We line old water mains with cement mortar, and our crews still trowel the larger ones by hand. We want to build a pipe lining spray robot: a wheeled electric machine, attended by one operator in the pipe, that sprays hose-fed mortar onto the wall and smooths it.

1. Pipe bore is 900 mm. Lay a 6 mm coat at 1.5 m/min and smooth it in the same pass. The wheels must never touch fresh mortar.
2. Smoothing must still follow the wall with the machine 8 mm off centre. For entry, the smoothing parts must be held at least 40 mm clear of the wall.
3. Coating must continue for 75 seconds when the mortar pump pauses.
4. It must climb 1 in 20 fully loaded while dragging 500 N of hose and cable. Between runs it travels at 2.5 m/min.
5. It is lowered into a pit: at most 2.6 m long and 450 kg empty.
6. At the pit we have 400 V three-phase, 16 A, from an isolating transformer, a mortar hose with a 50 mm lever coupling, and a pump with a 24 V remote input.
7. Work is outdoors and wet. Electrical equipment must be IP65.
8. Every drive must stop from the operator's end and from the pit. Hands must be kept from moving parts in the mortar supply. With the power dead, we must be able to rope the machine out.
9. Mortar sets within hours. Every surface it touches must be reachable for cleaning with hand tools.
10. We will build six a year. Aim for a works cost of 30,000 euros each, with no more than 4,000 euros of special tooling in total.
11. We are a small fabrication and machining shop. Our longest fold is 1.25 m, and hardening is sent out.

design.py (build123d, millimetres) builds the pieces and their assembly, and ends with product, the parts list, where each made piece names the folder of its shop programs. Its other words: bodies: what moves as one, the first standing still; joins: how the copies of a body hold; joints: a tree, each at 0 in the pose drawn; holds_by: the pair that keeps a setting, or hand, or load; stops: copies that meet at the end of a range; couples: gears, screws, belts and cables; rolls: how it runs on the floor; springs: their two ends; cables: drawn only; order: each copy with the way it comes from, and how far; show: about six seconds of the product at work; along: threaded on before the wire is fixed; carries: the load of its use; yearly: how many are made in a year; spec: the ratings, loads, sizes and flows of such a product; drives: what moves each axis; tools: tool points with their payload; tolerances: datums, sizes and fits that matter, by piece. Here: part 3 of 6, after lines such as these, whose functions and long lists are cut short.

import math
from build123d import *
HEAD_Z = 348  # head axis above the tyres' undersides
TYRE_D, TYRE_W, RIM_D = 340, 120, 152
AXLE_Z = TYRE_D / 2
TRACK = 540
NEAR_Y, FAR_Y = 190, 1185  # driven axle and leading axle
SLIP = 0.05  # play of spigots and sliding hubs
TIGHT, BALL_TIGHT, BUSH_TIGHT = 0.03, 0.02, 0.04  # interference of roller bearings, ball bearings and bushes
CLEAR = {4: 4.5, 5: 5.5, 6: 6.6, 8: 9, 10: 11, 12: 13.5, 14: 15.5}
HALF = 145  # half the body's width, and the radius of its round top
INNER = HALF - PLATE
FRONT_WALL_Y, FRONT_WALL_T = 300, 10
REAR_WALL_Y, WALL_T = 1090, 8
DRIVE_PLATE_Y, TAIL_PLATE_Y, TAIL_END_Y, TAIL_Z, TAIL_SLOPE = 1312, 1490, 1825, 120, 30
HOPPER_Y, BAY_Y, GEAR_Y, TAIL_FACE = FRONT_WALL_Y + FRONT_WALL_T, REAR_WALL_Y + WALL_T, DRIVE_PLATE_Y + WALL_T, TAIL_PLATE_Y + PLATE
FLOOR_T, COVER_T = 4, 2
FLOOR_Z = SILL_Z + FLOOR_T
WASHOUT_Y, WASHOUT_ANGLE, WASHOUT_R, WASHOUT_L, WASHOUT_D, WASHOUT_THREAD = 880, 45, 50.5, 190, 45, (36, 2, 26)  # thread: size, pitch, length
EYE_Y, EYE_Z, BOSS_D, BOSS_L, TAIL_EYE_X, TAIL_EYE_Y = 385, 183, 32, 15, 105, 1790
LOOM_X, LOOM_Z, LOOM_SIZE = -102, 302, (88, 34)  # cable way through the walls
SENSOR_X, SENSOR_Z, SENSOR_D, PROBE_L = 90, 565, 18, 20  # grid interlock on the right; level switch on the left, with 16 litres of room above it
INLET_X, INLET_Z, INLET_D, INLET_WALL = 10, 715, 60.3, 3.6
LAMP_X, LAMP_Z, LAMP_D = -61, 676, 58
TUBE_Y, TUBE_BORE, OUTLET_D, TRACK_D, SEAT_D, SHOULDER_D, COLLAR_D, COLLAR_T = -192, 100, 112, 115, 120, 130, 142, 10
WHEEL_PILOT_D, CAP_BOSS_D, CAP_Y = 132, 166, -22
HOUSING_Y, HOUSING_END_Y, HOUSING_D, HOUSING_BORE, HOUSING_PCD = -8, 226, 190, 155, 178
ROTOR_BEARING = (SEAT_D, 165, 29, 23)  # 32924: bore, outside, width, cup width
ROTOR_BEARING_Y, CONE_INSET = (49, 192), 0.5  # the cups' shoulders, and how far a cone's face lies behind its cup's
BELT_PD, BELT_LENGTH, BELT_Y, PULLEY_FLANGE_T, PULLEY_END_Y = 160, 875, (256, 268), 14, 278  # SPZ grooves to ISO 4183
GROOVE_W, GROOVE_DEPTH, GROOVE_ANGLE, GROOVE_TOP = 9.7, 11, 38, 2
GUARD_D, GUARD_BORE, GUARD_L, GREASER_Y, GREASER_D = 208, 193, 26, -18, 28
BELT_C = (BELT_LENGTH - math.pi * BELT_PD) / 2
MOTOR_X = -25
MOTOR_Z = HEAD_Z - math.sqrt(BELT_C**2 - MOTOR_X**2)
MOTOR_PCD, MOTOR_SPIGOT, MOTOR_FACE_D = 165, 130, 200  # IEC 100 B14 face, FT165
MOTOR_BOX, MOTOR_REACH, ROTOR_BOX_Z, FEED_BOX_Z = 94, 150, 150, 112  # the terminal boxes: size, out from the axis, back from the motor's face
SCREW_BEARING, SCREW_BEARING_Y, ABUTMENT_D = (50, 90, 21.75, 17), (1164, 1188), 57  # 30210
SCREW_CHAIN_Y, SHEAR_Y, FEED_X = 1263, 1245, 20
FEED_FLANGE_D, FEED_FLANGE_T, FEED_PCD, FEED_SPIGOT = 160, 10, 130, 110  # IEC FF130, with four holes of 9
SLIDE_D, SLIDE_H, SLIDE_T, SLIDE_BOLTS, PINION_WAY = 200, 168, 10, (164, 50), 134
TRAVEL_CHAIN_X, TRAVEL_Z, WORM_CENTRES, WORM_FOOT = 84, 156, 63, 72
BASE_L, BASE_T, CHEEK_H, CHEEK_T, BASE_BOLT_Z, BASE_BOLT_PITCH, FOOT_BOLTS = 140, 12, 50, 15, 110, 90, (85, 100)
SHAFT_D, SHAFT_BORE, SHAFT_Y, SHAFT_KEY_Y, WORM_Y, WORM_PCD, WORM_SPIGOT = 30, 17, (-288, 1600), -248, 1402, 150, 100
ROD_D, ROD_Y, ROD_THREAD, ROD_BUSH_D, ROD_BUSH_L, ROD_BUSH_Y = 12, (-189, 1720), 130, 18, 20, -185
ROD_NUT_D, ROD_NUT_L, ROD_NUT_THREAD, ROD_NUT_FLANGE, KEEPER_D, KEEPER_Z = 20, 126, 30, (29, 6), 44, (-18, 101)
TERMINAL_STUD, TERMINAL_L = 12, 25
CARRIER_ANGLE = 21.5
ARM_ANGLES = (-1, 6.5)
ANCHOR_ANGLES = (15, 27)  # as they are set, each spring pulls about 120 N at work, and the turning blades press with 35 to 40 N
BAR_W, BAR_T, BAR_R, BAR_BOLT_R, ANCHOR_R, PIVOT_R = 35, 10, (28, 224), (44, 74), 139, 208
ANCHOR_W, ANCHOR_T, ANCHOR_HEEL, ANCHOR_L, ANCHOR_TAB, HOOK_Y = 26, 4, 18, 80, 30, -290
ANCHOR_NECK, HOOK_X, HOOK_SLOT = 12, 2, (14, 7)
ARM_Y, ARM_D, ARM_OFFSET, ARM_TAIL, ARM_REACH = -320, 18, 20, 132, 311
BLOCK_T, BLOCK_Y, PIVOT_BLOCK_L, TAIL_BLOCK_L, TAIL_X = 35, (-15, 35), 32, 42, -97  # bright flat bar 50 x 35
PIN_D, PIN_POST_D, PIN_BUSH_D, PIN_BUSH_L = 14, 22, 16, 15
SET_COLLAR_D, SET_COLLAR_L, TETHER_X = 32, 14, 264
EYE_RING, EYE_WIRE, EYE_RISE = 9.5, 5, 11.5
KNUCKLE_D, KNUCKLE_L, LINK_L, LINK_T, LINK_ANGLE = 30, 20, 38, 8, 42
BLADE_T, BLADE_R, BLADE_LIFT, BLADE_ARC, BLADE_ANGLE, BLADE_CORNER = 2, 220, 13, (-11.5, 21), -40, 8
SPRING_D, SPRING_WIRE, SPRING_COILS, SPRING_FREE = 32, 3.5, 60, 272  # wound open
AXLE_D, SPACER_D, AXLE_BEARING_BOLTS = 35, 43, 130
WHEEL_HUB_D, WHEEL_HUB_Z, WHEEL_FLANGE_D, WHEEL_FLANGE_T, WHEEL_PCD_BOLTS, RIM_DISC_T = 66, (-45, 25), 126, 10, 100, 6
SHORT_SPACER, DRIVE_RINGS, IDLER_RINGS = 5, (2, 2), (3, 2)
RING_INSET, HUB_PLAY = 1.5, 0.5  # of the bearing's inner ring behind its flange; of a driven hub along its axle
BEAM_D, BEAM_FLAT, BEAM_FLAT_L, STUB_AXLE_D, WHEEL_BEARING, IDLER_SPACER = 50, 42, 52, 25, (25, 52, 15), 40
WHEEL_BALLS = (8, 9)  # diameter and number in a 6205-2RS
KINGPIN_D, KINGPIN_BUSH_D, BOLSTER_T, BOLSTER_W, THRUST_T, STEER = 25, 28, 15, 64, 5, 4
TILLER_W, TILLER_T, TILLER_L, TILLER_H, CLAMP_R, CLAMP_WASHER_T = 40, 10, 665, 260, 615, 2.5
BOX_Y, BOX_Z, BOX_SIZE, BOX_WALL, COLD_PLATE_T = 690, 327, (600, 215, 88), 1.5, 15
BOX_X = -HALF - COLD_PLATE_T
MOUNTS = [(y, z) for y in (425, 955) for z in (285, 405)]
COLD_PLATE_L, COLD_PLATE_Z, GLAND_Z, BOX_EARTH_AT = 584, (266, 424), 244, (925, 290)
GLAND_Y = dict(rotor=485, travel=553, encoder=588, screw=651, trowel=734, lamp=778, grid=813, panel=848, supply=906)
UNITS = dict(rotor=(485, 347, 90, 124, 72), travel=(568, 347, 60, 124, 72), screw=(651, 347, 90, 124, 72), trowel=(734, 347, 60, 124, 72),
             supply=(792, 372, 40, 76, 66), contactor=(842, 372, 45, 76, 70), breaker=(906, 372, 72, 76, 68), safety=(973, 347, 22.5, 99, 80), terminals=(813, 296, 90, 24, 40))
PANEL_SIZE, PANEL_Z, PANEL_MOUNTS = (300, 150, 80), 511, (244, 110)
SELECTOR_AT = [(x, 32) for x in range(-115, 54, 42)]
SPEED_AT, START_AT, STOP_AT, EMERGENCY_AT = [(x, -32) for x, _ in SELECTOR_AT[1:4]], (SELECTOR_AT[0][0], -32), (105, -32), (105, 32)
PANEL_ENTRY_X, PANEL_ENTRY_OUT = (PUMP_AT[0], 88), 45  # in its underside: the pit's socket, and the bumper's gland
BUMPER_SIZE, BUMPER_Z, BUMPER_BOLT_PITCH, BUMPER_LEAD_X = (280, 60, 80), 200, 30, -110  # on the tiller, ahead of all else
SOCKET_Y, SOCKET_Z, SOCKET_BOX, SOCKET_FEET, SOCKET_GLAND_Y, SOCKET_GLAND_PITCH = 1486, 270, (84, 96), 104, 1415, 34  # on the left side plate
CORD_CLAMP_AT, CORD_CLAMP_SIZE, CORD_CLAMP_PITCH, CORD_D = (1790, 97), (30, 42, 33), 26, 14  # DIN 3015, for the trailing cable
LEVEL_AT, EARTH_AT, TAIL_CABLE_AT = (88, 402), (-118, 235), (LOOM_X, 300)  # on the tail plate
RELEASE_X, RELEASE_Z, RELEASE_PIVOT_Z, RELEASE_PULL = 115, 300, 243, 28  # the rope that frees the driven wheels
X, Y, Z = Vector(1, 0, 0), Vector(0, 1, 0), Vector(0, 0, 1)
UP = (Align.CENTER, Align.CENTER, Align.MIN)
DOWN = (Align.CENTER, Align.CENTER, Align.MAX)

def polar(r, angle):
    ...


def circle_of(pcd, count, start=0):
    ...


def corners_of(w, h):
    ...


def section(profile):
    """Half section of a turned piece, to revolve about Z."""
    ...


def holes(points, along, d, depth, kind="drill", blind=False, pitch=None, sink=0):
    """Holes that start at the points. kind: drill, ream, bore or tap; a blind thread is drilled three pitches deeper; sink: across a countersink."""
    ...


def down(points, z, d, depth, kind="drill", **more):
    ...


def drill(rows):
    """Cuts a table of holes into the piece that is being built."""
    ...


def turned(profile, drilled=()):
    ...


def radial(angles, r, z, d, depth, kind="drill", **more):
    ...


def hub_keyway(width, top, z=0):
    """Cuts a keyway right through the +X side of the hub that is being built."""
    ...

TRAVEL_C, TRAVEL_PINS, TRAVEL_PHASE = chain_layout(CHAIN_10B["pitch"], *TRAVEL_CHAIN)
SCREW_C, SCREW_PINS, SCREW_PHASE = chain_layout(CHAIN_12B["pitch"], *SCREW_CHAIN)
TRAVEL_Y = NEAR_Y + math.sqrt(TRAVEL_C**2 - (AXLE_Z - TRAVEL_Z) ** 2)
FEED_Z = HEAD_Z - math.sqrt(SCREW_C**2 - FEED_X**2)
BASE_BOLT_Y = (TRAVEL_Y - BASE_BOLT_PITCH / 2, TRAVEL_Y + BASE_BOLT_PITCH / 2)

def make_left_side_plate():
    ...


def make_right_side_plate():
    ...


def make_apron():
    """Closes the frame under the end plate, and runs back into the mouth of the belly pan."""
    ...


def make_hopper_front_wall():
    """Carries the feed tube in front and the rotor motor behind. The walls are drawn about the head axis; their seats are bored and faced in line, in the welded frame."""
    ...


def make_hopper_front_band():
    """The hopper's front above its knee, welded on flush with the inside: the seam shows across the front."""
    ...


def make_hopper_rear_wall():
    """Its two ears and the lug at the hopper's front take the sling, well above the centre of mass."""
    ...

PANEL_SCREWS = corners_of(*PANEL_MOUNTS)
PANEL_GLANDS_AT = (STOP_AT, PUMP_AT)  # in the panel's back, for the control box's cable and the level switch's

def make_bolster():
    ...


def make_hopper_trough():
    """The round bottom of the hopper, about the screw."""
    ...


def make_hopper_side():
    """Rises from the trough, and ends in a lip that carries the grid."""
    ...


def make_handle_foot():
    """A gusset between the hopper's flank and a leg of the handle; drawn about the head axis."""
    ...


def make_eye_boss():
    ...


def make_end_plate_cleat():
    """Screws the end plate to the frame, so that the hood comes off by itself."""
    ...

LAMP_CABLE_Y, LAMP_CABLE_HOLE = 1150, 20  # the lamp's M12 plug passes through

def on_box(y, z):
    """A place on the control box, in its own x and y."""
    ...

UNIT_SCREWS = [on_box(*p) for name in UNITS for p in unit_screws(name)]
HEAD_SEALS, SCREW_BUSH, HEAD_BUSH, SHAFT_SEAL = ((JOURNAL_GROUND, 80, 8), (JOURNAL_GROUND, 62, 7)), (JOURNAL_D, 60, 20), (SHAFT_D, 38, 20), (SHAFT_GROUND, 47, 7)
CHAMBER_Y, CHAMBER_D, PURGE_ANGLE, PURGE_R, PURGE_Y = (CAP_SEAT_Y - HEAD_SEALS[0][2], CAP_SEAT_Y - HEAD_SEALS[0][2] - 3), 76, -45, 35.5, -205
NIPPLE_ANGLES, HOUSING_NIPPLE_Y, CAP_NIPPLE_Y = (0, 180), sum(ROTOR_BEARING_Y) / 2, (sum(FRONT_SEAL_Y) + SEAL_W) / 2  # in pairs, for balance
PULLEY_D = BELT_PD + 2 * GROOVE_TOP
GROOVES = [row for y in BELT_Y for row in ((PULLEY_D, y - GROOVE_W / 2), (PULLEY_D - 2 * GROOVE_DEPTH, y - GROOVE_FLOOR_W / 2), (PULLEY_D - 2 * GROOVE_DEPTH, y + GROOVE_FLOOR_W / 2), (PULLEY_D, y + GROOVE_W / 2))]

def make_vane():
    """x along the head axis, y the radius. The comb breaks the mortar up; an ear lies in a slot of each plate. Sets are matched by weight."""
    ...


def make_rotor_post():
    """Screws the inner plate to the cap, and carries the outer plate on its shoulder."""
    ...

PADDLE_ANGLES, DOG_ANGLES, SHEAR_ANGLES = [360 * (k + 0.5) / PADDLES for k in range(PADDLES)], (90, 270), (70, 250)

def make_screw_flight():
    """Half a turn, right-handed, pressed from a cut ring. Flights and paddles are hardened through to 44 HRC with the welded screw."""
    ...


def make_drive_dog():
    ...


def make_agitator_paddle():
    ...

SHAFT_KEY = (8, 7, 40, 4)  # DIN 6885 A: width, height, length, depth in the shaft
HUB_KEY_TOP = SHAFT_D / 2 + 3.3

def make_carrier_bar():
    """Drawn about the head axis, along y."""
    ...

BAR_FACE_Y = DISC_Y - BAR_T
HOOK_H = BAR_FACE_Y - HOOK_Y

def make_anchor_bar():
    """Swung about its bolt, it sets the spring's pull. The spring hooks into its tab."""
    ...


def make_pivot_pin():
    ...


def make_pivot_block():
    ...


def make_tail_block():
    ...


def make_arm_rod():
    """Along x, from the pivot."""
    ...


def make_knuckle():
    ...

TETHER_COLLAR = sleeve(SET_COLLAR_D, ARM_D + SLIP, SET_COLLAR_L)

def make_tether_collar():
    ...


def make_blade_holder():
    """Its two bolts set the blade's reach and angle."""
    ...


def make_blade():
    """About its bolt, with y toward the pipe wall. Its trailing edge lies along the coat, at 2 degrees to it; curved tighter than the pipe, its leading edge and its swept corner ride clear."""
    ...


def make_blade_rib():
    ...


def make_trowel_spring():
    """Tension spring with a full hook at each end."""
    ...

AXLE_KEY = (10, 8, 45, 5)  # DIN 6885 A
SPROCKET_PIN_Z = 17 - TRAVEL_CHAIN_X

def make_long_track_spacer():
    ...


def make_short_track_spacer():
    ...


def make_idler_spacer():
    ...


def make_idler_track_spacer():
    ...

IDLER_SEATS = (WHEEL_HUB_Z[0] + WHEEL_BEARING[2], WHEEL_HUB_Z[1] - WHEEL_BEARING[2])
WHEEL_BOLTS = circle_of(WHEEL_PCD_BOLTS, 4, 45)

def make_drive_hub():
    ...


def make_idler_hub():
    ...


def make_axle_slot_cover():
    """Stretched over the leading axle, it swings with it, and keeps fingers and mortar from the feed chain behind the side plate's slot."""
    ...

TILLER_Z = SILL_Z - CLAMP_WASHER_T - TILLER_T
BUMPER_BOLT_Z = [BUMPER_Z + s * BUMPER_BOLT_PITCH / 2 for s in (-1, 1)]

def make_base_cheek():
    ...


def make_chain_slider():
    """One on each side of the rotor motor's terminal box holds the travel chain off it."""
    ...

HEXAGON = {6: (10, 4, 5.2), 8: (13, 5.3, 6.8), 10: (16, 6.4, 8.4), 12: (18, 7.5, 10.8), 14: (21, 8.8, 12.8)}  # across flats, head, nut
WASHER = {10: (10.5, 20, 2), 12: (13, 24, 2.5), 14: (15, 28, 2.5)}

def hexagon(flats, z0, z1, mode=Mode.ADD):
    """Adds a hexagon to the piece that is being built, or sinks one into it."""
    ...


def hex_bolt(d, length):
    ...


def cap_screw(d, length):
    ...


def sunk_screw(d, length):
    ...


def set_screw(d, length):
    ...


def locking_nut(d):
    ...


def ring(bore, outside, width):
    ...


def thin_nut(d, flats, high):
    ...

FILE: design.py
def parallel_key(width, high, length, _):
    """Lies along z, on its underside at x = 0."""
    with BuildPart() as key:
        with BuildSketch(Plane((0, 0, 0), x_dir=Z, z_dir=X)):
            SlotOverall(length, width)
        extrude(amount=high)
    return key.part


def spring_pin(d, length):
    with BuildPart() as pin:
        revolve(section([(0.6 * d, -length / 2), (d, -length / 2, d / 10), (d, length / 2, d / 10), (0.6 * d, length / 2)]), Axis.Z)
        Box(d, 0.12 * d, length, align=(Align.MIN, Align.CENTER, Align.CENTER), mode=Mode.SUBTRACT)
    return pin.part


def lip_seal(d, outside, width):
    """The closed face lies on z = 0."""
    k = (outside - d) / 2
    return turned([(d + 0.3 * k, 0), (outside, 0, 0.3), (outside, width), (outside - 0.5 * k, width), (outside - 0.5 * k, 0.3 * width), (d + 0.9 * k, 0.3 * width), (d + 0.9 * k, 0.85 * width),
                   (d + 0.3 * k, 0.85 * width), (d, 0.7 * width), (d, 0.55 * width), (d + 0.3 * k, 0.4 * width)])


def ball_rings(bore, outside, width, ball, count):
    """Inner ring with its raceway, and outer ring with the balls and both seals."""
    middle, track = bore + 0.315 * (outside - bore), (bore + outside) / 4
    with BuildPart() as inner:
        revolve(section([(bore, 0), (middle, 0), (middle, width), (bore, width)]), Axis.Z)
        with Locations((0, 0, width / 2)):
            Torus(track, ball / 2 + 0.05, mode=Mode.SUBTRACT)
    with BuildPart() as outer:
        revolve(section([(middle + 0.1, 0.3), (outside - 7, 0.3), (outside - 7, 0), (outside, 0, 0.3), (outside, width, 0.3), (outside - 7, width), (outside - 7, width - 0.3), (middle + 0.1, width - 0.3)]), Axis.Z)
        with Locations((0, 0, width / 2)), PolarLocations(track, count):
            Sphere(ball / 2)
    return inner.part, outer.part


def taper_rings(bore, outside, width, cup_width):
    """Cone with its rollers, and cup. The cup's back lies on z = 0, the cone's at z = width."""
    wall, lean = (outside - bore) / 2, 13
    roller, slope = 0.42 * wall, math.tan(math.radians(lean))
    race = lambda z, side: (bore + outside) / 2 + 2 * (z - width / 2) * slope + side * roller / math.cos(math.radians(lean))
    low, high = 0.14 * width, 0.8 * width
    with BuildPart() as cone:
        revolve(section([(bore, CONE_INSET), (race(low, -0.6), CONE_INSET), (race(low, -0.6), low), (race(low, -0.95), low), (race(high, -0.95), high), (race(high, -0.3), high), (race(high, -0.3), width), (bore, width, 1)]), Axis.Z)
        count = int(math.pi * race(low, 0) / roller / 1.35)
        with Locations([Rot(0, 0, 360 * k / count) * Pos(race((low + high) / 2, 0) / 2, 0, (low + high) / 2) * Rot(0, lean, 0) for k in range(count)]):
            Cylinder(roller / 2, high - low - 3)
    return cone.part, turned([(race(0, 1) + 0.08, 0), (outside, 0, 1), (outside, cup_width), (race(cup_width, 1) + 0.08, cup_width)])


UCFL207 = dict(length=161, width=90, bolts=AXLE_BEARING_BOLTS, foot=15, hub=34, high=44.4, bore=AXLE_D, rim=46.1, grub=8)


def oval_unit(length, width, bolts, foot, hub, high, bore, rim, grub):
    """Housing with its outer ring, and inner ring."""
    end = (length - bolts) / 2
    lean = math.degrees(math.acos((width / 2 - end) / (bolts / 2)))
    with BuildPart() as housing:
        with BuildSketch():
            Circle(width / 2)
            with GridLocations(bolts, 1, 2, 1):
                Circle(end)
            for s in (0, 180):
                Polygon(polar(width / 2, s - lean), polar(bolts / 2, s) + polar(end, s - lean), polar(bolts / 2, s) + polar(end, s + lean), polar(width / 2, s + lean), align=None)
        extrude(amount=foot)
        revolve(section([(0, foot), (width - 4, foot), (0.92 * width, hub), (0.78 * width, hub), (0.78 * width, hub - 4), (0, hub - 4)]), Axis.Z)
        drill(down([(0, 0)], hub, rim + 0.1, hub) + down([(-bolts / 2, 0), (bolts / 2, 0)], foot, 16, foot))
    return housing.part, turned([(bore, RING_INSET), (rim, RING_INSET), (rim, high), (bore, high)], radial((0, 120), rim / 2, high - 5.5, grub, (rim - bore) / 2))


def sprocket(chain, teeth, bore, hub, drilled, key=None):
    """The teeth are centred on z = 0, the hub points along +z, a gap along +x."""
    p = chain["pitch"] / 2 / math.sin(math.pi / teeth)
    tip, seat, half = p + 0.22 * chain["pitch"], 0.52 * chain["roller"], chain["tooth"] / 2
    with BuildPart() as wheel:
        revolve(section([(bore, -half), (2 * p - 8, -half), (2 * tip, 2 - half), (2 * tip, half - 2), (2 * p - 8, half), (hub, half), (hub, chain["hub"] - half, 1), (bore, chain["hub"] - half)]), Axis.Z)
        with BuildSketch():
            with PolarLocations(p, teeth):
                Circle(seat)
                Polygon(polar(seat, -118), polar(seat, -118) + polar(9, -28), polar(seat, 118) + polar(9, 28), polar(seat, 118), align=None)
        extrude(amount=half, both=True, mode=Mode.SUBTRACT)
        if key:
            hub_keyway(*key)
        drill(drilled)
    return wheel.part


def roller_chain(chain, pins):
    """Closed; inner links with their rollers and outer links in turn."""
    links = []
    for z0, z1, plate in chain["plates"]:
        with BuildPart() as link:
            with BuildSketch(Plane.XY.offset(z0), Plane.XY.offset(-z1)):
                SlotCenterToCenter(chain["pitch"], plate)
            extrude(amount=z1 - z0)
            if not links:
                with GridLocations(chain["pitch"], 1, 2, 1):
                    Cylinder(chain["roller"] / 2, 2 * z0)
                    Cylinder(chain["pin"][0] / 2, chain["pin"][1])
        links.append(link.part)
    with BuildPart() as loop:
        add([Location((p + q) / 2, (0, 0, math.degrees(math.atan2(q.Y - p.Y, q.X - p.X)))) * links[k % 2] for k, (p, q) in enumerate(zip(pins, pins[1:] + pins[:1]))])
    return loop.part


def make_v_belt():
    """SPZ, round two equal pulleys at x = 0 and x = BELT_C."""
    r, high = BELT_PD / 2, 8
    top, low = GROOVE_W / 2 - 0.01, GROOVE_W / 2 - 0.01 - high * math.tan(math.radians(GROOVE_ANGLE / 2))
    with BuildPart() as belt:
        with BuildLine() as line:
            Line((0, r), (BELT_C, r))
            CenterArc((BELT_C, 0), r, 90, -180)
            Line((BELT_C, -r), (0, -r))
            CenterArc((0, 0), r, -90, -180)
        with BuildSketch(Plane.YZ):
            Polygon((r + GROOVE_TOP, -top), (r + GROOVE_TOP, top), (r + GROOVE_TOP - high, low), (r + GROOVE_TOP - high, -low), align=None)
        sweep(path=line.wire())
    return belt.part


MOTOR_SHAFT_D, MOTOR_PULLEY_Y = 28, (250, 288)
MOTOR_PULLEY_HOLES = radial((0,), 28, MOTOR_PULLEY_Y[1] - 7, 6, 12, "tap")


def make_motor_pulley():
    y0, y1 = MOTOR_PULLEY_Y
    with BuildPart() as pulley:
        revolve(section([(MOTOR_SHAFT_D, y0), (56, y0), (56, y0 + 7), (130, y0 + 7), (130, y0 - 2), (PULLEY_D, y0 - 2, 1), *GROOVES, (PULLEY_D, y1 - 12, 1), (130, y1 - 12), (130, y0 + 17), (56, y0 + 17), (56, y1), (MOTOR_SHAFT_D, y1)]), Axis.Z)
        hub_keyway(8, MOTOR_SHAFT_D / 2 + 3.3, y0)
        drill(MOTOR_PULLEY_HOLES)
    return pulley.part


def motor_body(d, length, box, reach, box_z):
    """Finned housing and fan cowl down from z = 0, with the terminal box toward +x."""
    shield, cowl = 0.2 * d, 0.4 * d
    with BuildPart() as motor:
        with BuildSketch(Plane.XY.offset(-shield)):
            Circle(0.44 * d)
            with PolarLocations(0.46 * d, 24):
                Rectangle(0.075 * d, 0.02 * d)
        extrude(amount=shield + cowl - length)
        revolve(section([(0, 0), (0.8 * d, 0), (0.8 * d, -shield / 2), (0.94 * d, -0.7 * shield), (0.94 * d, -shield), (0, -shield)]), Axis.Z)
        revolve(section([(0, cowl - length), (d, cowl - length), (d, -length, 0.05 * d), (0, -length)]), Axis.Z)
        with BuildSketch(Plane.XY.offset(-length)):
            for k in (0.72, 0.54, 0.36, 0.18):
                Circle(d * (k + 0.05) / 2)
                Circle(d * (k - 0.05) / 2, mode=Mode.SUBTRACT)
            with PolarLocations(0, 3):
                Rectangle(d, 0.04 * d, mode=Mode.SUBTRACT)
        extrude(amount=4, mode=Mode.SUBTRACT)  # air grille
        with BuildSketch(Plane.YZ.offset(0.36 * d)):
            with Locations((0, -box_z)):
                RectangleRounded(box, box, 8)
        extrude(amount=reach - 0.36 * d)
    return motor.part


MOTOR_HOLES = down(circle_of(MOTOR_PCD, 4, 45), 0, 10, 16, "tap")


def make_rotor_motor():
    with BuildPart() as motor:
        add(motor_body(196, 312, MOTOR_BOX, MOTOR_REACH, ROTOR_BOX_Z))
        Cylinder(MOTOR_FACE_D / 2, 16, align=DOWN)
        Cylinder(MOTOR_SPIGOT / 2, 3.5, align=UP)
        drill(MOTOR_HOLES + down([(0, 0)], 3.5, MOTOR_SHAFT_D + 0.2, 200, blind=True))
    return motor.part


def keyed_shaft(d, z0, z1, width, length, z):
    with BuildPart() as shaft:
        revolve(section([(0, z0), (d, z0), (d, z1, 1), (0, z1)]), Axis.Z)
        with Locations((d / 2 - 4, 0, z)):
            add(parallel_key(width, 7, length, 0))
    return shaft.part


FEED_GEAR_L, FEED_SHAFT_D = 150, 35


def make_feed_gear_motor():
    with BuildPart() as unit:
        revolve(section([(0, 3.5), (FEED_SPIGOT - SLIP, 3.5, 0.5), (FEED_SPIGOT - SLIP, 0), (FEED_FLANGE_D, 0, 1), (FEED_FLANGE_D, -FEED_FLANGE_T, 1), (102, -FEED_FLANGE_T), (102, -46), (170, -62),
                         (170, 12 - FEED_GEAR_L), (160, -FEED_GEAR_L), (0, -FEED_GEAR_L)]), Axis.Z)
        with Locations(Pos(0, 0, -FEED_GEAR_L) * Rot(0, 0, 180)):
            add(motor_body(196, 290, MOTOR_BOX, MOTOR_REACH, FEED_BOX_Z))
        drill(down(circle_of(FEED_PCD, 4, 45), 0, CLEAR[8], FEED_FLANGE_T) + down([(0, 0)], 3.5, FEED_SHAFT_D + 0.2, 104, blind=True))
    return unit.part


WORM_W, WORM_FLANGE_UP, SLEEVE_D = 103, 95, 45


def worm_case():
    """Size 63 worm reducer: output along z, worm along x at y = WORM_CENTRES, motor flange toward +x."""
    with BuildPart() as case:
        with BuildSketch():
            with Locations((0, (WORM_CENTRES + 39 - WORM_FOOT) / 2)):
                RectangleRounded(2 * WORM_FOOT, WORM_FOOT + WORM_CENTRES + 39, 12)
        extrude(amount=WORM_W / 2, both=True)
        with BuildSketch(Plane.XY.offset(WORM_W / 2 - 3), Plane.XY.offset(-WORM_W / 2)):
            Circle(58)
            Circle(40, mode=Mode.SUBTRACT)
        extrude(amount=3, mode=Mode.SUBTRACT)
        with Locations(Plane((WORM_FOOT, WORM_CENTRES, 0), z_dir=X)):
            Cylinder(38, WORM_FLANGE_UP - WORM_FOOT, align=UP)
    return case.part


WORM_DEPTH = WORM_Y - GEAR_Y
WORM_HOLES = down(circle_of(WORM_PCD, 4, 45), 0, 10, 12, "tap")
TROWEL_BOX_UP, TROWEL_MOTOR_L, CANOPY_D, CANOPY_GAP = 70, 215, 160, 14


def make_trowel_gear_motor():
    """Its flange lies on z = 0, with the spigot in the drive plate's seat; its motor stands upright, under a canopy that also covers its hole in the hood."""
    with BuildPart() as unit:
        with BuildSketch():
            RectangleRounded(142, 142, 18)
        extrude(amount=-12)
        revolve(section([(0, 0), (WORM_SPIGOT - SLIP, 0), (WORM_SPIGOT - SLIP, 4, 0.5), (0, 4)]), Axis.Z)
        Cylinder(45, WORM_DEPTH - WORM_W / 2 + 3, align=DOWN)
        with Locations(Plane((0, 0, -WORM_DEPTH), x_dir=Y, z_dir=-Z)):
            add(worm_case())
        with Locations(Plane((WORM_CENTRES, WORM_FLANGE_UP, -WORM_DEPTH), x_dir=-X, z_dir=-Y)):
            add(motor_body(138, TROWEL_MOTOR_L, 70, 108, TROWEL_BOX_UP))
            with Locations((0, 0, -TROWEL_MOTOR_L)):
                with PolarLocations(58, 3):
                    Cylinder(3, CANOPY_GAP, align=DOWN)
                add(turned([(0, -CANOPY_GAP), (CANOPY_D - 12, -CANOPY_GAP), (CANOPY_D - 2, 5 - CANOPY_GAP), (CANOPY_D, 4 - CANOPY_GAP), (CANOPY_D - 10, -CANOPY_GAP - 1.5), (0, -CANOPY_GAP - 1.5)]))
        drill(WORM_HOLES + down([(0, 0)], 4, SLEEVE_D + 0.2, 164))
    return unit.part


SLEEVE_END = WORM_Y + WORM_W / 2 + 22
SLEEVE_HOLES = radial((270,), SLEEVE_D / 2, SLEEVE_END - 10, 8, (SLEEVE_D - SHAFT_D) / 2, "tap")


def make_trowel_gear_sleeve():
    with BuildPart() as output:
        revolve(section([(SHAFT_D, WORM_Y - WORM_W / 2), (SLEEVE_D, WORM_Y - WORM_W / 2), (SLEEVE_D, SLEEVE_END, 1), (SHAFT_D, SLEEVE_END, 0.5)]), Axis.Z)
        hub_keyway(SHAFT_KEY[0], HUB_KEY_TOP, WORM_Y)
        drill(SLEEVE_HOLES)
    return output.part


TRAVEL_SHAFT_D, TRAVEL_MOTOR_D, TRAVEL_END = 30, 110, 335
TRAVEL_FOOT_HOLES = holes([(u, -WORM_FOOT, v) for v, u in corners_of(*FOOT_BOLTS)], Y, 8, 16, "tap", blind=True)
TRAVEL_PLUGS = (250, 300)
LEVER_L, LEVER_T, LEVER_SHAFT_D = RELEASE_Z - RELEASE_PIVOT_Z, 6, 12
LEVER_SWING = round(math.degrees(math.asin(RELEASE_PULL / LEVER_L)))


def make_travel_gear_motor():
    """Worm reducer, planetary stage, motor, brake and encoder in a row along x."""
    with BuildPart() as unit:
        add(worm_case())
        with Locations(Plane((0, WORM_CENTRES, 0), z_dir=X)):
            add(turned([(0, WORM_FLANGE_UP), (90, WORM_FLANGE_UP), (90, 142), (TRAVEL_MOTOR_D, 142, 2), (TRAVEL_MOTOR_D, 272, 2), (100, 272), (100, 308, 2), (84, 308), (84, TRAVEL_END, 4), (0, TRAVEL_END)]))
        with Locations([(x, WORM_CENTRES, -40) for x in TRAVEL_PLUGS]):
            Cylinder(11, 28, align=DOWN)
        boss, reach = (0, RELEASE_PIVOT_Z - TRAVEL_Z), RELEASE_X - LEVER_T / 2 - 0.5
        with Locations(boss):
            Cylinder(LEVER_SHAFT_D, reach, align=UP)
        drill(TRAVEL_FOOT_HOLES + down([(0, 0)], WORM_W / 2, TRAVEL_SHAFT_D + 0.2, WORM_W - 10, blind=True) + down([boss], reach, LEVER_SHAFT_D + 0.1, reach, blind=True))
    return unit.part


def make_clutch_lever():
    """Part of the travel gear motor: pulled, it draws the dog clutch out, and the machine can be towed. A spring in its boss draws it back."""
    with BuildPart() as lever:
        with BuildSketch():
            SlotCenterPoint((0, LEVER_L / 2), (0, LEVER_L), LEVER_SHAFT_D + 6)
        extrude(amount=LEVER_T / 2, both=True)
        Cylinder(LEVER_SHAFT_D / 2, RELEASE_X - 10, align=DOWN)
    return lever.part


RELEASE_GUIDE_Z, RELEASE_ROD_D = (-16, 8), 6
RELEASE_END_Z = RELEASE_GUIDE_Z[0] - RELEASE_PULL - 10


def make_release_guide():
    with BuildPart() as guide:
        hexagon(17, 0, RELEASE_GUIDE_Z[1])
        Cylinder(6, -RELEASE_GUIDE_Z[0], align=DOWN)
        Cylinder(RELEASE_ROD_D / 2 + SLIP, 50, mode=Mode.SUBTRACT)
    return guide.part


def make_release_handle():
    """It has no lock: let go, it follows the clutch lever's spring back."""
    with BuildPart() as handle:
        revolve(section([(0, RELEASE_END_Z), (9, RELEASE_END_Z, 1), (9, RELEASE_END_Z + 10), (RELEASE_ROD_D, RELEASE_END_Z + 10), (RELEASE_ROD_D, RELEASE_GUIDE_Z[1]), (14, RELEASE_GUIDE_Z[1]), (14, 42), (0, 42)]), Axis.Z)
        with BuildSketch(Plane.XY.offset(36)):
            SlotOverall(64, 18, rotation=90)
        extrude(amount=14)
    return handle.part

def make_tyre():
    """Ribbed tread; its axis is z."""
    r, bead = TYRE_W / 2, RIM_D / 2
    centre = TYRE_D / 2 - r
    with BuildPart() as tyre:
        with BuildSketch(Plane.XZ):
            with Locations((centre, 0)):
                Circle(r)
                Ellipse(r - 8, r - 16, mode=Mode.SUBTRACT)
                with PolarLocations(r, 8, -49, 112):
                    Rectangle(6, 2.5, mode=Mode.SUBTRACT)
            Rectangle(2 * bead, TYRE_D, mode=Mode.SUBTRACT)
            with Locations([(bead, s * 56) for s in (-1, 1)]):
                Rectangle(20, 20, mode=Mode.SUBTRACT)  # the beads seat behind the rim's flanges
        revolve(axis=Axis.Z)
    return tyre.part


def make_rim():
    t = RIM_DISC_T / 2
    half = [(WHEEL_HUB_D, t), (RIM_D - 14, t), (RIM_D - 6, t + 6), (RIM_D - 6, 46), (RIM_D, 49), (RIM_D + 20, 49), (RIM_D + 20, 46), (RIM_D, 46)]
    with BuildPart() as rim:
        revolve(section([*half, *[(d, -z) for d, z in reversed(half)]]), Axis.Z)
        drill(down(WHEEL_BOLTS, t, CLEAR[10], RIM_DISC_T))
        with Locations(Pos(RIM_D / 2 - 2.5, 0, 22) * Rot(0, -50, 0)):
            Cylinder(3, 28, align=UP)  # valve
    return rim.part


def eye(d, shank, collar, rise, radius, wire):
    """The ring lies in the xz plane."""
    with BuildPart() as body:
        revolve(section([(0, -shank), (d, -shank, 0.5), (d, 0), (collar, 0), (0.75 * collar, rise - radius + 0.2 * wire), (0, rise - radius + 0.2 * wire)]), Axis.Z)
        with Locations(Plane((0, 0, rise), x_dir=Z, z_dir=Y)):
            Torus(radius, wire / 2)
        with Locations((0, 0, 0)):
            revolve(section([(d, 0), (d, -shank), (4 * collar, -shank), (4 * collar, 0)]), Axis.Z, mode=Mode.SUBTRACT)
    return body.part


HOOK_WIRE, HOOK_BIG, HOOK_SMALL, HOOK_SPAN = 6, 12, 7.5, 34.5


def make_snap_hook():
    """From the middle of its wide end along +x; drawn with its gate shut."""
    lean = math.degrees(math.acos((HOOK_BIG - HOOK_SMALL) / HOOK_SPAN))
    with BuildPart() as hook:
        with BuildLine() as line:
            wide = CenterArc((0, 0), HOOK_BIG, lean, 360 - 2 * lean)
            narrow = CenterArc((HOOK_SPAN, 0), HOOK_SMALL, -lean, 2 * lean)
            Line(wide @ 1, narrow @ 0)
            Line(narrow @ 1, wide @ 0)
        with BuildSketch(Plane(wide @ 0, z_dir=wide % 0)):
            Circle(HOOK_WIRE / 2)
        sweep(path=line.wire())
    return hook.part


GRIP_RING, GRIP_WIRE, GRIP_L, ROPE_D = 6.5, 3.5, 84, 2


def make_rope_grip():
    """From the middle of its eye along +x."""
    with BuildPart() as grip:
        with BuildSketch() as outline:
            Polygon((GRIP_RING, -10), (30, -10), (46, -6), (GRIP_L, -7), (GRIP_L, 7), (46, 6), (30, 10), (GRIP_RING, 10), align=None)
            fillet(outline.vertices().group_by(Axis.X)[0], 8)
            fillet(outline.vertices().group_by(Axis.X)[-1], 4)
        extrude(amount=5, both=True)
        with Locations(Plane((0, 0, 0), x_dir=X, z_dir=Y)):
            Torus(GRIP_RING, GRIP_WIRE / 2)
        with Locations((24, 0, 5), (70, 0, 5)):
            Cylinder(4.5, 4, align=UP)  # clamp screws
    return grip.part


def make_rope_terminal():
    """Both tethers are swaged into its sleeve."""
    with BuildPart() as terminal:
        revolve(section([(0, -TERMINAL_STUD), (6, -TERMINAL_STUD, 0.6), (6, 0), (7.5, 0), (7.5, TERMINAL_L, 0.8), (0, TERMINAL_L)]), Axis.Z)
        hexagon(8, 0, 5)
    return terminal.part


SET_COLLAR_HOLES = radial((0,), SET_COLLAR_D / 2, SET_COLLAR_L / 2, 6, (SET_COLLAR_D - ARM_D) / 2, "tap")
HANDWHEEL_HUB, HANDWHEEL_Y = (36, 24), SHAFT_Y[1] + KEEPER_Z[1] + 1
HANDWHEEL_HOLES = radial((270,), HANDWHEEL_HUB[0] / 2, 8, 6, (HANDWHEEL_HUB[0] - ROD_NUT_D) / 2, "tap")


def make_handwheel():
    """A plain disc, since it turns with the trowel shaft."""
    with BuildPart() as wheel:
        revolve(section([(ROD_NUT_D, 0), (HANDWHEEL_HUB[0], 0, 1), (HANDWHEEL_HUB[0], 17), (80, 26), (80, 32), HANDWHEEL_HUB, (ROD_NUT_D, HANDWHEEL_HUB[1])]), Axis.Z)
        with Locations((0, 0, 29)):
            Torus(43, 7)
        drill(HANDWHEEL_HOLES)
    return wheel.part


def make_clamping_lever():
    with BuildPart() as lever:
        revolve(section([(0, -20), (10, -20, 0.6), (10, 0), (16, 0), (16, 8), (22, 8), (22, 31, 2), (0, 31)]), Axis.Z)
        with Locations(Pos(6, 0, 22) * Rot(0, -16, 0)):
            Box(74, 13, 8, align=(Align.MIN, Align.CENTER, Align.CENTER))
    return lever.part


def make_tiller_knob():
    with BuildPart() as knob:
        with Locations((0, 0, 17)):
            Sphere(20)
        Box(50, 50, 10, align=DOWN, mode=Mode.SUBTRACT)
        drill(holes([(0, 0, 0)], Z, 10, 18, blind=True))
    return knob.part


def make_grease_cup():
    """The hexagon on its stem takes a spanner; the fluted cap is screwed down by hand."""
    with BuildPart() as cup:
        revolve(section([(0, -6), (10, -6, 0.5), (10, 4), (GREASER_D - 4, 7), (GREASER_D, 7), (GREASER_D, 17, 1), (0, 17)]), Axis.Z)
        hexagon(12, 0, 4)
        with Locations((0, 0, 9)):
            with PolarLocations(GREASER_D / 2 + 1, 12):
                Cylinder(2.2, 10, align=UP, mode=Mode.SUBTRACT)
    return cup.part


def grease_nipple(reach=0):
    """reach: the length of its extension."""
    with BuildPart() as nipple:
        revolve(section([(0, -5.5), (6, -5.5, 0.6), (6, 0), (0, 0)]), Axis.Z)
        if reach:
            hexagon(9, 0, reach)
        with Locations((0, 0, reach)):
            add(turned([(0, 0), (6, 0), (6, 3), (4.9, 4.4), (4.9, 5.8), (6.5, 6.8), (6.5, 7.9), (3.2, 10.5), (0, 10.5)]))
        hexagon(7, reach, reach + 3)
    return nipple.part


def o_ring(bore, cord):
    with BuildPart() as rubber:
        Torus((bore + cord) / 2, cord / 2)
    return rubber.part


def make_hose_coupling():
    """Male half of a 50 mm cam and groove coupling, for welding."""
    bore = INLET_D - 2 * INLET_WALL
    return turned([(bore, 0), (INLET_D, 0), (INLET_D, 18), (70, 18, 1), (70, 28, 1), (63, 28), (63, 42), (56.5, 47), (56.5, 53), (63, 58), (63, 70, 2), (46, 70), (46, 25)])


LAMP_SEAT = 50  # the glass is sealed into the body


def make_lamp_body():
    return turned([(0, -18), (20, -18, 1), (20, 0), (LAMP_D - 6, 0, 2), (LAMP_D, 22), (LAMP_D, 32), (LAMP_SEAT, 32), (LAMP_SEAT, 22), (0, 22)])


def make_lamp_glass():
    r = LAMP_D / 2 - 1
    with BuildPart() as glass:
        with Locations((0, 0, 32)):
            Cylinder(r, r + 22, align=UP)
            Cylinder(LAMP_SEAT / 2 - SLIP, 8, align=DOWN)
        fillet(glass.edges().sort_by(Axis.Z)[-1], r - 2)
    return glass.part


def make_loom_grommet():
    """Lines the cable way, in a wall from z = 0 to z = WALL_T."""
    length, width = LOOM_SIZE
    with BuildPart() as liner:
        for grow, z0, z1, mode in ((3, -2, 0, Mode.ADD), (0, 0, WALL_T, Mode.ADD), (3, WALL_T, WALL_T + 2, Mode.ADD), (-3, -2, WALL_T + 2, Mode.SUBTRACT)):
            with BuildSketch(Plane.XY.offset(z0)):
                SlotOverall(length + 2 * grow, width + 2 * grow, rotation=90)
            extrude(amount=z1 - z0, mode=mode)
    return liner.part


def make_lamp_cable_grommet():
    """Push-in type; its cone leads it into the hood."""
    d = LAMP_CABLE_HOLE
    return turned([(6.5, -5), (d - 3, -5), (d + 1.4, 0), (d, 0), (d, COVER_T), (d + 6, COVER_T), (d + 6, COVER_T + 3, 1.5), (6.5, COVER_T + 3)])


def make_earth_lug():
    with BuildPart() as lug:
        with BuildSketch():
            Circle(6)
            Rectangle(11, 5, align=(Align.MIN, Align.CENTER))
            Circle(3.2, mode=Mode.SUBTRACT)
        extrude(amount=0.8)
        with Locations(Plane((10, 0, 2.8), z_dir=X)):
            Cylinder(2.8, 12, align=UP)
    return lug.part


def lid_screws(size):
    return corners_of(size[0] - 20, size[1] - 20)


def lid_threads(size):
    return down(lid_screws(size), size[2], 6, 14, "tap", blind=True)


def enclosure(size, drilled):
    """Its back lies on z = 0."""
    w, h, deep = size
    with BuildPart() as box:
        with BuildSketch():
            RectangleRounded(w, h, 5)
        extrude(amount=deep)
        with BuildSketch(Plane.XY.offset(BOX_WALL)):
            RectangleRounded(w - 2 * BOX_WALL, h - 2 * BOX_WALL, 3.5)
            with Locations(lid_screws(size)):
                Rectangle(18, 18, mode=Mode.SUBTRACT)  # posts for the lid's screws
        extrude(amount=deep, mode=Mode.SUBTRACT)
        drill(lid_threads(size) + drilled)
    return box.part


def enclosure_lid(size, buttons=()):
    with BuildPart() as lid:
        with BuildSketch():
            RectangleRounded(*size[:2], 5)
        extrude(amount=LID_T)
        chamfer(lid.edges().group_by(Axis.Z)[-1], 1)
        drill(down(lid_screws(size), LID_T, CLEAR[6], LID_T) + down(buttons, LID_T, 22.3, LID_T))
    return lid.part


LID_T, BREATHER_Y, BREATHER_OUT = 3, 440, 38
HEAD_STOP_Z, HEAD_STOP_OUT = 380, 50  # in the end of the control box that faces the head, above the tyre


def make_control_box():
    back = [([on_box(*p) for p in (*MOUNTS, BOX_EARTH_AT)], CLEAR[6]), ([on_box(y, GLAND_Z) for y in GLAND_Y.values()], 20.3), (UNIT_SCREWS, CLEAR[4])]
    return enclosure(BOX_SIZE, [h for points, d in back for h in down(points, BOX_WALL, d, BOX_WALL)] + holes([(BOX_Y - BREATHER_Y, BOX_SIZE[1] / 2, BREATHER_OUT)], -Y, 20.3, BOX_WALL)
                     + holes([(BOX_SIZE[0] / 2, HEAD_STOP_Z - BOX_Z, HEAD_STOP_OUT)], -X, 22.3, BOX_WALL))


def make_control_box_lid():
    return enclosure_lid(BOX_SIZE)


PANEL_ENTRIES = [(x, -PANEL_SIZE[1] / 2, PANEL_ENTRY_OUT) for x in PANEL_ENTRY_X]


def make_panel_box():
    return enclosure(PANEL_SIZE, down(PANEL_SCREWS, BOX_WALL, CLEAR[6], BOX_WALL) + down(PANEL_GLANDS_AT, BOX_WALL, 20.3, BOX_WALL) + holes(PANEL_ENTRIES, Y, 20.3, BOX_WALL))


def make_panel_lid():
    return enclosure_lid(PANEL_SIZE, [*SELECTOR_AT, *SPEED_AT, START_AT, STOP_AT, EMERGENCY_AT])


def make_cable_gland():
    with BuildPart() as gland:
        revolve(section([(13.4, -7), (20, -7, 0.5), (20, 0), (20.5, 0), (20.5, 20), (17, 24), (13.4, 24)]), Axis.Z)
        hexagon(24, 0, 5.8)
        hexagon(24, 9, 20)
        Cylinder(6.7, 60, mode=Mode.SUBTRACT)
    return gland.part


def make_breather():
    with BuildPart() as vent:
        revolve(section([(0, -7), (20, -7, 0.5), (20, 0), (26, 0), (26, 9), (32, 9), (32, 18), (26, 27), (14, 32), (0, 32)]), Axis.Z)
        hexagon(30, 0, 7)
    return vent.part


def box_unit(name, ways):
    """A unit in the control box: base with two screw ears, body, and a row of terminal screws at each end."""
    _, _, w, h, deep = UNITS[name]
    with BuildPart() as unit:
        Box(min(w, 30), h + 24, 4, align=UP)
        Box(w, h, deep, align=UP)
        chamfer(unit.edges().group_by(Axis.Z)[-1], 2)
        with Locations((0, 0, deep)):
            with GridLocations((w - 8) / ways, h - 18, ways, 2 if h > 40 else 1):
                Cylinder(2.5, 8, mode=Mode.SUBTRACT)
            if h > 40:
                Box(w - 16, h / 4, 2, mode=Mode.SUBTRACT)  # display or toggle
        drill(down([(0, -h / 2 - 6), (0, h / 2 + 6)], 4, CLEAR[4], 4))
    return unit.part


BUTTON_DEEP = 44


def panel_button(head, rise, deep):
    """For a 22 mm hole; the collar seats on z = 0."""
    return turned([(0, -deep), (21, -deep, 2), (21, -14), (22, -14), (22, 0), (29.5, 0), (29.5, 11, 1), (20, 11), (20, rise - 9), (head, rise - 9), (head, rise, 3), (0, rise)])


def make_selector():
    with BuildPart() as selector:
        add(panel_button(24, 21, BUTTON_DEEP))
        with BuildSketch(Plane.XY.offset(21)):
            SlotOverall(26, 7, rotation=90)
        extrude(amount=10)
    return selector.part


SOCKET_SCREWS = corners_of(56, 56)
SOCKET_GLANDS = [(SOCKET_BOX[0] / 2, s * SOCKET_GLAND_PITCH / 2, SOCKET_GLAND_Y - SOCKET_Y) for s in (-1, 1)]
SOCKET_BOX_HOLES = down(SOCKET_SCREWS, 0, 4, 8, "tap", blind=True) + holes(SOCKET_GLANDS, -X, 20, 6, "tap", pitch=1.5)


def make_inlet_box():
    """Shuts in the power inlet's terminals. The inlet seals on its face at z = 0; its feet lie toward +x."""
    side, deep = SOCKET_BOX
    with BuildPart() as box:
        with BuildSketch():
            RectangleRounded(side, side, 6)
        extrude(amount=-deep)
        with BuildSketch(Plane.XY.offset(-12)):
            RectangleRounded(side - 12, side - 12, 3)
        extrude(amount=16 - deep, mode=Mode.SUBTRACT)
        feet = [(side / 2 - 6, s * SOCKET_FEET / 2, -deep / 2) for s in (-1, 1)]
        with Locations((side / 2 - 6, 0, -deep / 2)):
            Box(6, SOCKET_FEET + 20, 24, align=(Align.MIN, Align.CENTER, Align.CENTER))
        drill(SOCKET_BOX_HOLES + down([(0, 0)], 0, 60, 12) + holes(feet, X, CLEAR[6], 6))
    return box.part


def make_cord_clamp():
    """Takes the pull of the trailing cable, and leads it off low at the side."""
    with BuildPart() as clamp:
        Box(*CORD_CLAMP_SIZE, align=UP)
        drill(holes([(CORD_CLAMP_SIZE[0] / 2, 0, CORD_CLAMP_SIZE[2] / 2)], -X, CORD_D, CORD_CLAMP_SIZE[0])
              + down([(0, s * CORD_CLAMP_PITCH / 2) for s in (-1, 1)], CORD_CLAMP_SIZE[2], CLEAR[6], CORD_CLAMP_SIZE[2]))
    return clamp.part


def make_power_inlet():
    """IEC 60309 panel inlet, 16 A, five poles."""
    with BuildPart() as inlet:
        with BuildSketch():
            RectangleRounded(70, 70, 7)
        extrude(amount=4)
        revolve(section([(0, -26), (52, -26, 3), (52, 0), (62, 4), (62, 66, 1), (56, 66), (56, 28), (0, 28)]), Axis.Z)
        with Locations((0, 0, 28)):
            with PolarLocations(13.25, 5, 90):
                Cylinder(2.5, 34, align=UP)
        drill(down(SOCKET_SCREWS, 4, CLEAR[4], 4))
    return inlet.part


def make_roll_indicator():
    with BuildPart() as level:
        with BuildSketch():
            RectangleRounded(98, 36, 6)
        extrude(amount=4)
        with BuildSketch(Plane.XY.offset(4)):
            with BuildLine(mode=Mode.PRIVATE):
                arc = CenterArc((0, 92), 98, 254, 32)
            SlotArc(arc, 12)
        extrude(amount=9)
        drill(down([(-42, 0), (42, 0)], 4, CLEAR[4], 4))
    return level.part


def barrel_switch(reach):
    """M18; its face stands that far into the hopper."""
    with BuildPart() as switch:
        revolve(section([(0, -WALL_T - reach), (SENSOR_D, -WALL_T - reach, 0.5), (SENSOR_D, 36), (12, 36), (12, 48), (0, 48)]), Axis.Z)
        hexagon(24, 0, 4)
    return switch.part


PIT_SOCKET_DEEP = 12


def make_pit_socket():
    with BuildPart() as socket:
        revolve(section([(0, -PIT_SOCKET_DEEP), (12, -PIT_SOCKET_DEEP), (12, -7), (20, -7, 0.5), (20, 0), (15, 0), (15, 16, 0.5), (12, 16), (12, 8), (8, 8), (8, 15), (0, 15)]), Axis.Z)
        hexagon(24, 0, 4)
    return socket.part


BUMPER_HOLES = holes([(0, z - BUMPER_Z, 0) for z in BUMPER_BOLT_Z], Z, 8, 13, "tap", blind=True)


def make_safety_bumper():
    """A foam nose on an aluminium carrier. It trips within 15 and gives 25 more before the tiller's knob is level with it; the machine stops within 10."""
    width, high, deep = BUMPER_SIZE
    with BuildPart() as bumper:
        Box(width, high, deep, align=UP)
        fillet(bumper.edges().filter_by(Axis.X).group_by(Axis.Z)[-1], high / 2 - 5)
        drill(BUMPER_HOLES)
    return bumper.part


# ======================================================================== Places
def at(origin, z, x=None):
    return Location(Plane(origin, x_dir=x, z_dir=z))


def across(y, x=0, z=HEAD_Z):
    """Facing the lined pipe, with the piece's y up."""
    return at((x, y, z), -Y, X)


def along(y=0, x=0, z=HEAD_Z):
    """Facing the leading end."""
    return at((x, y, z), Y, X)


def beside(s, x, y, z):
    """Facing outward on the left (-1) or right (1) side."""
    return at((s * x, y, z), X * s, Y)


def way(place, direction):
    return (place * Pos(direction)).position - place.position


def lift(z):
    return Pos(0, 0, z)


def outward(angle, r, z):
    """On a round piece, facing away from its axis."""
    return at(polar(r, angle) + Z * z, polar(1, angle), Z)


FLIP = Rot(180, 0, 0)
SIDES = (-1, 1)
ROTOR = along()
MOTOR = across(HOPPER_Y, MOTOR_X, MOTOR_Z)
BELT_WAY = Vector(MOTOR_X, 0, MOTOR_Z - HEAD_Z)
TRAVEL_RUN = at((TRAVEL_CHAIN_X, NEAR_Y, AXLE_Z), -X, (0, TRAVEL_Y - NEAR_Y, TRAVEL_Z - AXLE_Z))
NEAR = TRAVEL_RUN * Rot(0, 0, TRAVEL_PHASE[0]) * lift(TRAVEL_CHAIN_X)
TRAVEL_PINION = TRAVEL_RUN * Pos(TRAVEL_C, 0) * Rot(0, 0, TRAVEL_PHASE[1])
SCREW_RUN = at((0, SCREW_CHAIN_Y, HEAD_Z), -Y, (FEED_X, 0, FEED_Z - HEAD_Z))
SCREW_WHEEL = SCREW_RUN * Rot(0, 0, SCREW_PHASE[0])
SCREW = SCREW_WHEEL * Rot(0, 0, SHEAR_ANGLES[0]) * lift(SCREW_CHAIN_Y) * FLIP
FEED_PINION = SCREW_RUN * Pos(SCREW_C, 0) * Rot(0, 0, SCREW_PHASE[1]) * FLIP
FEED = across(GEAR_Y + SLIDE_T, FEED_X, FEED_Z)
KING = Pos(0, FAR_Y, TILLER_Z)
FAR = at((0, FAR_Y, AXLE_Z), X, Y)
WHEELS = [axle * turn * lift(TRACK / 2) for axle, turns in ((NEAR, (Location(), FLIP)), (FAR, (FLIP, Location()))) for turn in turns]  # left and right, driven then leading
AXLE_UNITS = [at((s * INNER, NEAR_Y, AXLE_Z), X * -s, Z) for s in SIDES]
AXLE_RINGS = [NEAR * turn * lift(INNER) * FLIP * Rot(0, 0, 30) for turn in (Location(), FLIP)]
BOX = at((BOX_X, BOX_Y, BOX_Z), -X, -Y)

CARRIER = across(0) * Rot(0, 0, CARRIER_ANGLE)
SHAFT = CARRIER * FLIP
BARS = [CARRIER * Rot(0, 0, turn) for turn in (0, 180)]
ARMS = [bar * Pos(0, PIVOT_R, -ARM_Y) * Rot(0, 0, a - CARRIER_ANGLE) for bar, a in zip(BARS, ARM_ANGLES)]
ANCHORS = [bar * Pos(0, ANCHOR_R, -BAR_FACE_Y) * Rot(0, 0, -a - CARRIER_ANGLE) for bar, a in zip(BARS, ANCHOR_ANGLES)]
LINKS = [arm * Pos(ARM_REACH, ARM_OFFSET, -KNUCKLE_L / 2 - LINK_T) * Rot(0, 0, LINK_ANGLE) for arm in ARMS]
BLADES = [link * Pos(LINK_L, 0) * Rot(0, 0, BLADE_ANGLE - LINK_ANGLE) for link in LINKS]
COLLAR_X = [x + s * (length + SET_COLLAR_L) / 2 for x, length in ((TAIL_X, TAIL_BLOCK_L), (0, PIVOT_BLOCK_L)) for s in SIDES]


def on_rod(x):
    return at((x - SET_COLLAR_L / 2, ARM_OFFSET, 0), X, Y)


EYE_SEATS = [(TAIL_X, BLOCK_Y[0], 0), (TETHER_X, ARM_OFFSET - SET_COLLAR_D / 2, 0)]
TAIL_EYES, TETHER_EYES = [[(arm * Pos(seat) * Pos(0, -EYE_RISE - EYE_RING)).position for arm in ARMS] for seat in EYE_SEATS]
SPRING_ENDS = [(anchor * Pos(HOOK_X, ANCHOR_L, HOOK_H)).position for anchor in reversed(ANCHORS)]
SPRING_WAYS = [(b - a).normalized() for a, b in zip(TAIL_EYES, SPRING_ENDS)]
SPRING_STARTS = [p - w * (EYE_WIRE + SPRING_WIRE + 0.6) / 2 for p, w in zip(TAIL_EYES, SPRING_WAYS)]
SPRING_L = round(sum((b - a).length for a, b in zip(SPRING_STARTS, SPRING_ENDS)) / 2)
NOSE_AXIS = Vector(0, ARM_Y, HEAD_Z)
TETHER_WAYS = [(NOSE_AXIS - p).normalized() for p in TETHER_EYES]
HOOKS = [at(p + w * (HOOK_BIG - (HOOK_WIRE + EYE_WIRE) / 2 - 0.1), -Y, w) for p, w in zip(TETHER_EYES, TETHER_WAYS)]
GRIPS = [hook * Pos(HOOK_SPAN + HOOK_SMALL + GRIP_RING - (HOOK_WIRE + GRIP_WIRE) / 2 - 0.1, 0) for hook in HOOKS]

ROTOR_BEARINGS, SCREW_BEARINGS = [(across(front), along(rear)) for front, rear in (ROTOR_BEARING_Y, SCREW_BEARING_Y)]
IDLER_BEARINGS = [(frame * lift(z)) for frame in WHEELS[2:] for z in (WHEEL_HUB_Z[0], IDLER_SEATS[1])]
EYE_BOSSES = [beside(s, HALF, EYE_Y, EYE_Z) * Rot(0, 0, 90) for s in SIDES] + [Pos(s * TAIL_EYE_X, TAIL_EYE_Y, FLOOR_Z) * Rot(0, 0, 90) for s in SIDES]
WASHOUT = across(WASHOUT_Y) * outward(WASHOUT_ANGLE - 90, WASHOUT_R, 0)
NIPPLES = [*[ROTOR * outward(a, d / 2, y) for d, y in ((HOUSING_D, HOUSING_NIPPLE_Y), (CAP_BOSS_D, CAP_NIPPLE_Y)) for a in NIPPLE_ANGLES], along() * outward(PURGE_ANGLE, OUTLET_D / 2, PURGE_Y)]
PANEL = at((0, TAIL_FACE, PANEL_Z), Y, -X)
PANEL_FACE = PANEL * lift(PANEL_SIZE[2] + LID_T)
SOCKET = along(SOCKET_Y, -HALF - SOCKET_BOX[0] / 2, SOCKET_Z)
RELEASE = along(TAIL_FACE, RELEASE_X, RELEASE_Z)
LEVER = at((RELEASE_X, TRAVEL_Y, RELEASE_PIVOT_Z), X, Y)
MOTOR_BOLTS = [MOTOR * Pos(x, y, FRONT_WALL_T) for x, y in circle_of(MOTOR_PCD, 4, 45)]
FEED_BOLTS = [FEED * Pos(x, y, -FEED_FLANGE_T) * FLIP for x, y in circle_of(FEED_PCD, 4, 45)]
SLIDE_SEATS = [FEED * Pos(x, y, SLIDE_T + WALL_T) for x, y in corners_of(*SLIDE_BOLTS)]
BASE_BOLTS = [beside(s, HALF, y, BASE_BOLT_Z) for s in SIDES for y in BASE_BOLT_Y]
UNIT_BOLTS = [unit * Pos(s * AXLE_BEARING_BOLTS / 2, 0) for unit in AXLE_UNITS for s in SIDES]
AXLE_ENDS = [frame * lift(WHEEL_HUB_Z[1] + rings[1] * SHORT_SPACER) for frame, rings in zip(WHEELS, [DRIVE_RINGS] * 2 + [IDLER_RINGS] * 2)]
BUMPER = along(FAR_Y + TILLER_L + TILLER_T / 2, 0, BUMPER_Z)
PIT_SOCKET, BUMPER_GLAND = [PANEL * at(p, -Y, X) for p in PANEL_ENTRIES]
CLAMP = Pos(0, FAR_Y + CLAMP_R, FLOOR_Z)
GLANDS = [BOX * Pos(on_box(y, GLAND_Z)) for y in GLAND_Y.values()]
BREATHER = BOX * at((BOX_Y - BREATHER_Y, BOX_SIZE[1] / 2, BREATHER_OUT), Y, X)
HEAD_STOP = BOX * at((BOX_SIZE[0] / 2, HEAD_STOP_Z - BOX_Z, HEAD_STOP_OUT), X, Y)
IN_BOX = {name: BOX * Pos(*on_box(*unit[:2]), BOX_WALL) for name, unit in UNITS.items()}
EARTHS = [across(TAIL_PLATE_Y, *EARTH_AT) * Rot(0, 0, 90), BOX * Pos(*on_box(*BOX_EARTH_AT), BOX_WALL)]  # of the frame and of the control box, on bare metal
KEY_RISE = 3  # of a key over its shaft
SPROCKET_HUB, SPROCKET_SCREW_Z = 70, 15
AXLE_SPROCKET_HOLES = holes([(SPROCKET_HUB / 2, 0, SPROCKET_PIN_Z + TRAVEL_CHAIN_X)], -X, 10, SPROCKET_HUB)
SCREW_SPROCKET_HOLES = radial((0, 180), SPROCKET_HUB / 2 + 3, SCREW_CHAIN_Y - SHEAR_Y, 6.2, 16)
TRAVEL_PINION_HOLES, FEED_PINION_HOLES = [radial((0,), SPROCKET_HUB / 2, SPROCKET_SCREW_Z, 8, (SPROCKET_HUB - d) / 2, "tap") for d in (TRAVEL_SHAFT_D, FEED_SHAFT_D)]


if __name__ == "__main__":
    hopper_side, handle_foot, cleat, cheek, earth_lug = make_hopper_side(), make_handle_foot(), make_end_plate_cleat(), make_base_cheek(), make_earth_lug()
    weld_nut, sunk, clamp_washer, lock_washer = thin_nut(6, 10, 5), sunk_screw(6, 16), ring(10.5, 30, CLAMP_WASHER_T), ring(6.4, 11, 0.7)
    bolster, boss, flight, paddle, vane, post = make_bolster(), make_eye_boss(), make_screw_flight(), make_agitator_paddle(), make_vane(), make_rotor_post()
    bar, anchor, pivot_pin, pivot_block, tail_block, rod = make_carrier_bar(), make_anchor_bar(), make_pivot_pin(), make_pivot_block(), make_tail_block(), make_arm_rod()
    knuckle, tether_collar, holder, blade, rib, spring = make_knuckle(), make_tether_collar(), make_blade_holder(), make_blade(), make_blade_rib(), make_trowel_spring()
    drive_hub, idler_hub, long_spacer, short_spacer, idler_spacer = make_drive_hub(), make_idler_hub(), make_long_track_spacer(), make_short_track_spacer(), make_idler_spacer()
    tyre, rim, belt, hook, grip, gland = make_tyre(), make_rim(), make_v_belt(), make_snap_hook(), make_rope_grip(), make_cable_gland()
    bolt = {size: hex_bolt(*size) for size in [(6, 8), (6, 12), (6, 16), (6, 20), (6, 40), (8, 10), (8, 16), (8, 20), (8, 25), (8, 40), (10, 16), (10, 20), (10, 25), (10, 30), (10, 45), (12, 25), (14, 45)]}
    screw = {size: cap_screw(*size) for size in [(4, 10), (4, 16), (6, 10), (6, 16), (6, 25), (8, 55)]}
    grub = {size: set_screw(*size) for size in [(6, 8), (6, 10), (8, 6), (8, 8), (8, 10), (8, 12)]}
    lock_nut, washer = {d: locking_nut(d) for d in HEXAGON}, {d: ring(*WASHER[d]) for d in WASHER}
    rotor_cone, rotor_cup = taper_rings(*ROTOR_BEARING)
    screw_cone, screw_cup = taper_rings(*SCREW_BEARING)
    wheel_inner, wheel_outer = ball_rings(*WHEEL_BEARING, *WHEEL_BALLS)
    dog, nipple, selector, slider, idler_ring = make_drive_dog(), grease_nipple(), make_selector(), make_chain_slider(), make_idler_track_spacer()
    axle_unit, axle_ring = oval_unit(**UCFL207)
    axle_key, shaft_key, gland_nut = parallel_key(*AXLE_KEY), parallel_key(*SHAFT_KEY), thin_nut(20, 24, 4)
    rod_bush, king_bush, pivot_bush, screw_bush, head_bush = [ring(d + SLIP, seat + BUSH_TIGHT, length) for d, seat, length in
                                                              ((ROD_D, ROD_BUSH_D, ROD_BUSH_L), (KINGPIN_D, KINGPIN_BUSH_D, BOLSTER_T), (PIN_D, PIN_BUSH_D, PIN_BUSH_L), SCREW_BUSH, HEAD_BUSH)]
    thrust_washer, end_washer, pivot_washer = ring(KINGPIN_D + 0.25, 40, THRUST_T), ring(13.5, 44, 4), ring(8.4, 24, 2)
    set_collar, small_eye, towing_eye = turned(TETHER_COLLAR, SET_COLLAR_HOLES), eye(6, 6, 11, EYE_RISE, EYE_RING, EYE_WIRE), eye(10, 17, 25, 22.5, 17.5, 10)
    loom_grommet, slot_cover, speed_knob = make_loom_grommet(), make_axle_slot_cover(), panel_button(24, 29, BUTTON_DEEP)

    assembly = Compound(children=[
        # Frame and hopper
        at((-HALF, 0, 0), X, Y) * make_left_side_plate(),  # Left side plate-1
        at((INNER, 0, 0), X, Y) * make_right_side_plate(),  # Right side plate-1
        Location() * make_apron(),  # Apron-1
        across(HOPPER_Y) * make_hopper_front_wall(),  # Hopper front wall-1
        across(HOPPER_Y) * make_hopper_front_band(),  # Hopper front band-1
        across(BAY_Y) * make_hopper_rear_wall(),  # Hopper rear wall-1
        across(REAR_WALL_Y) * make_hopper_trough(),  # Hopper trough-1
        *[p * hopper_side for p in (at((0, HOPPER_Y, HEAD_Z), Y, -X), across(REAR_WALL_Y))],  # Hopper side
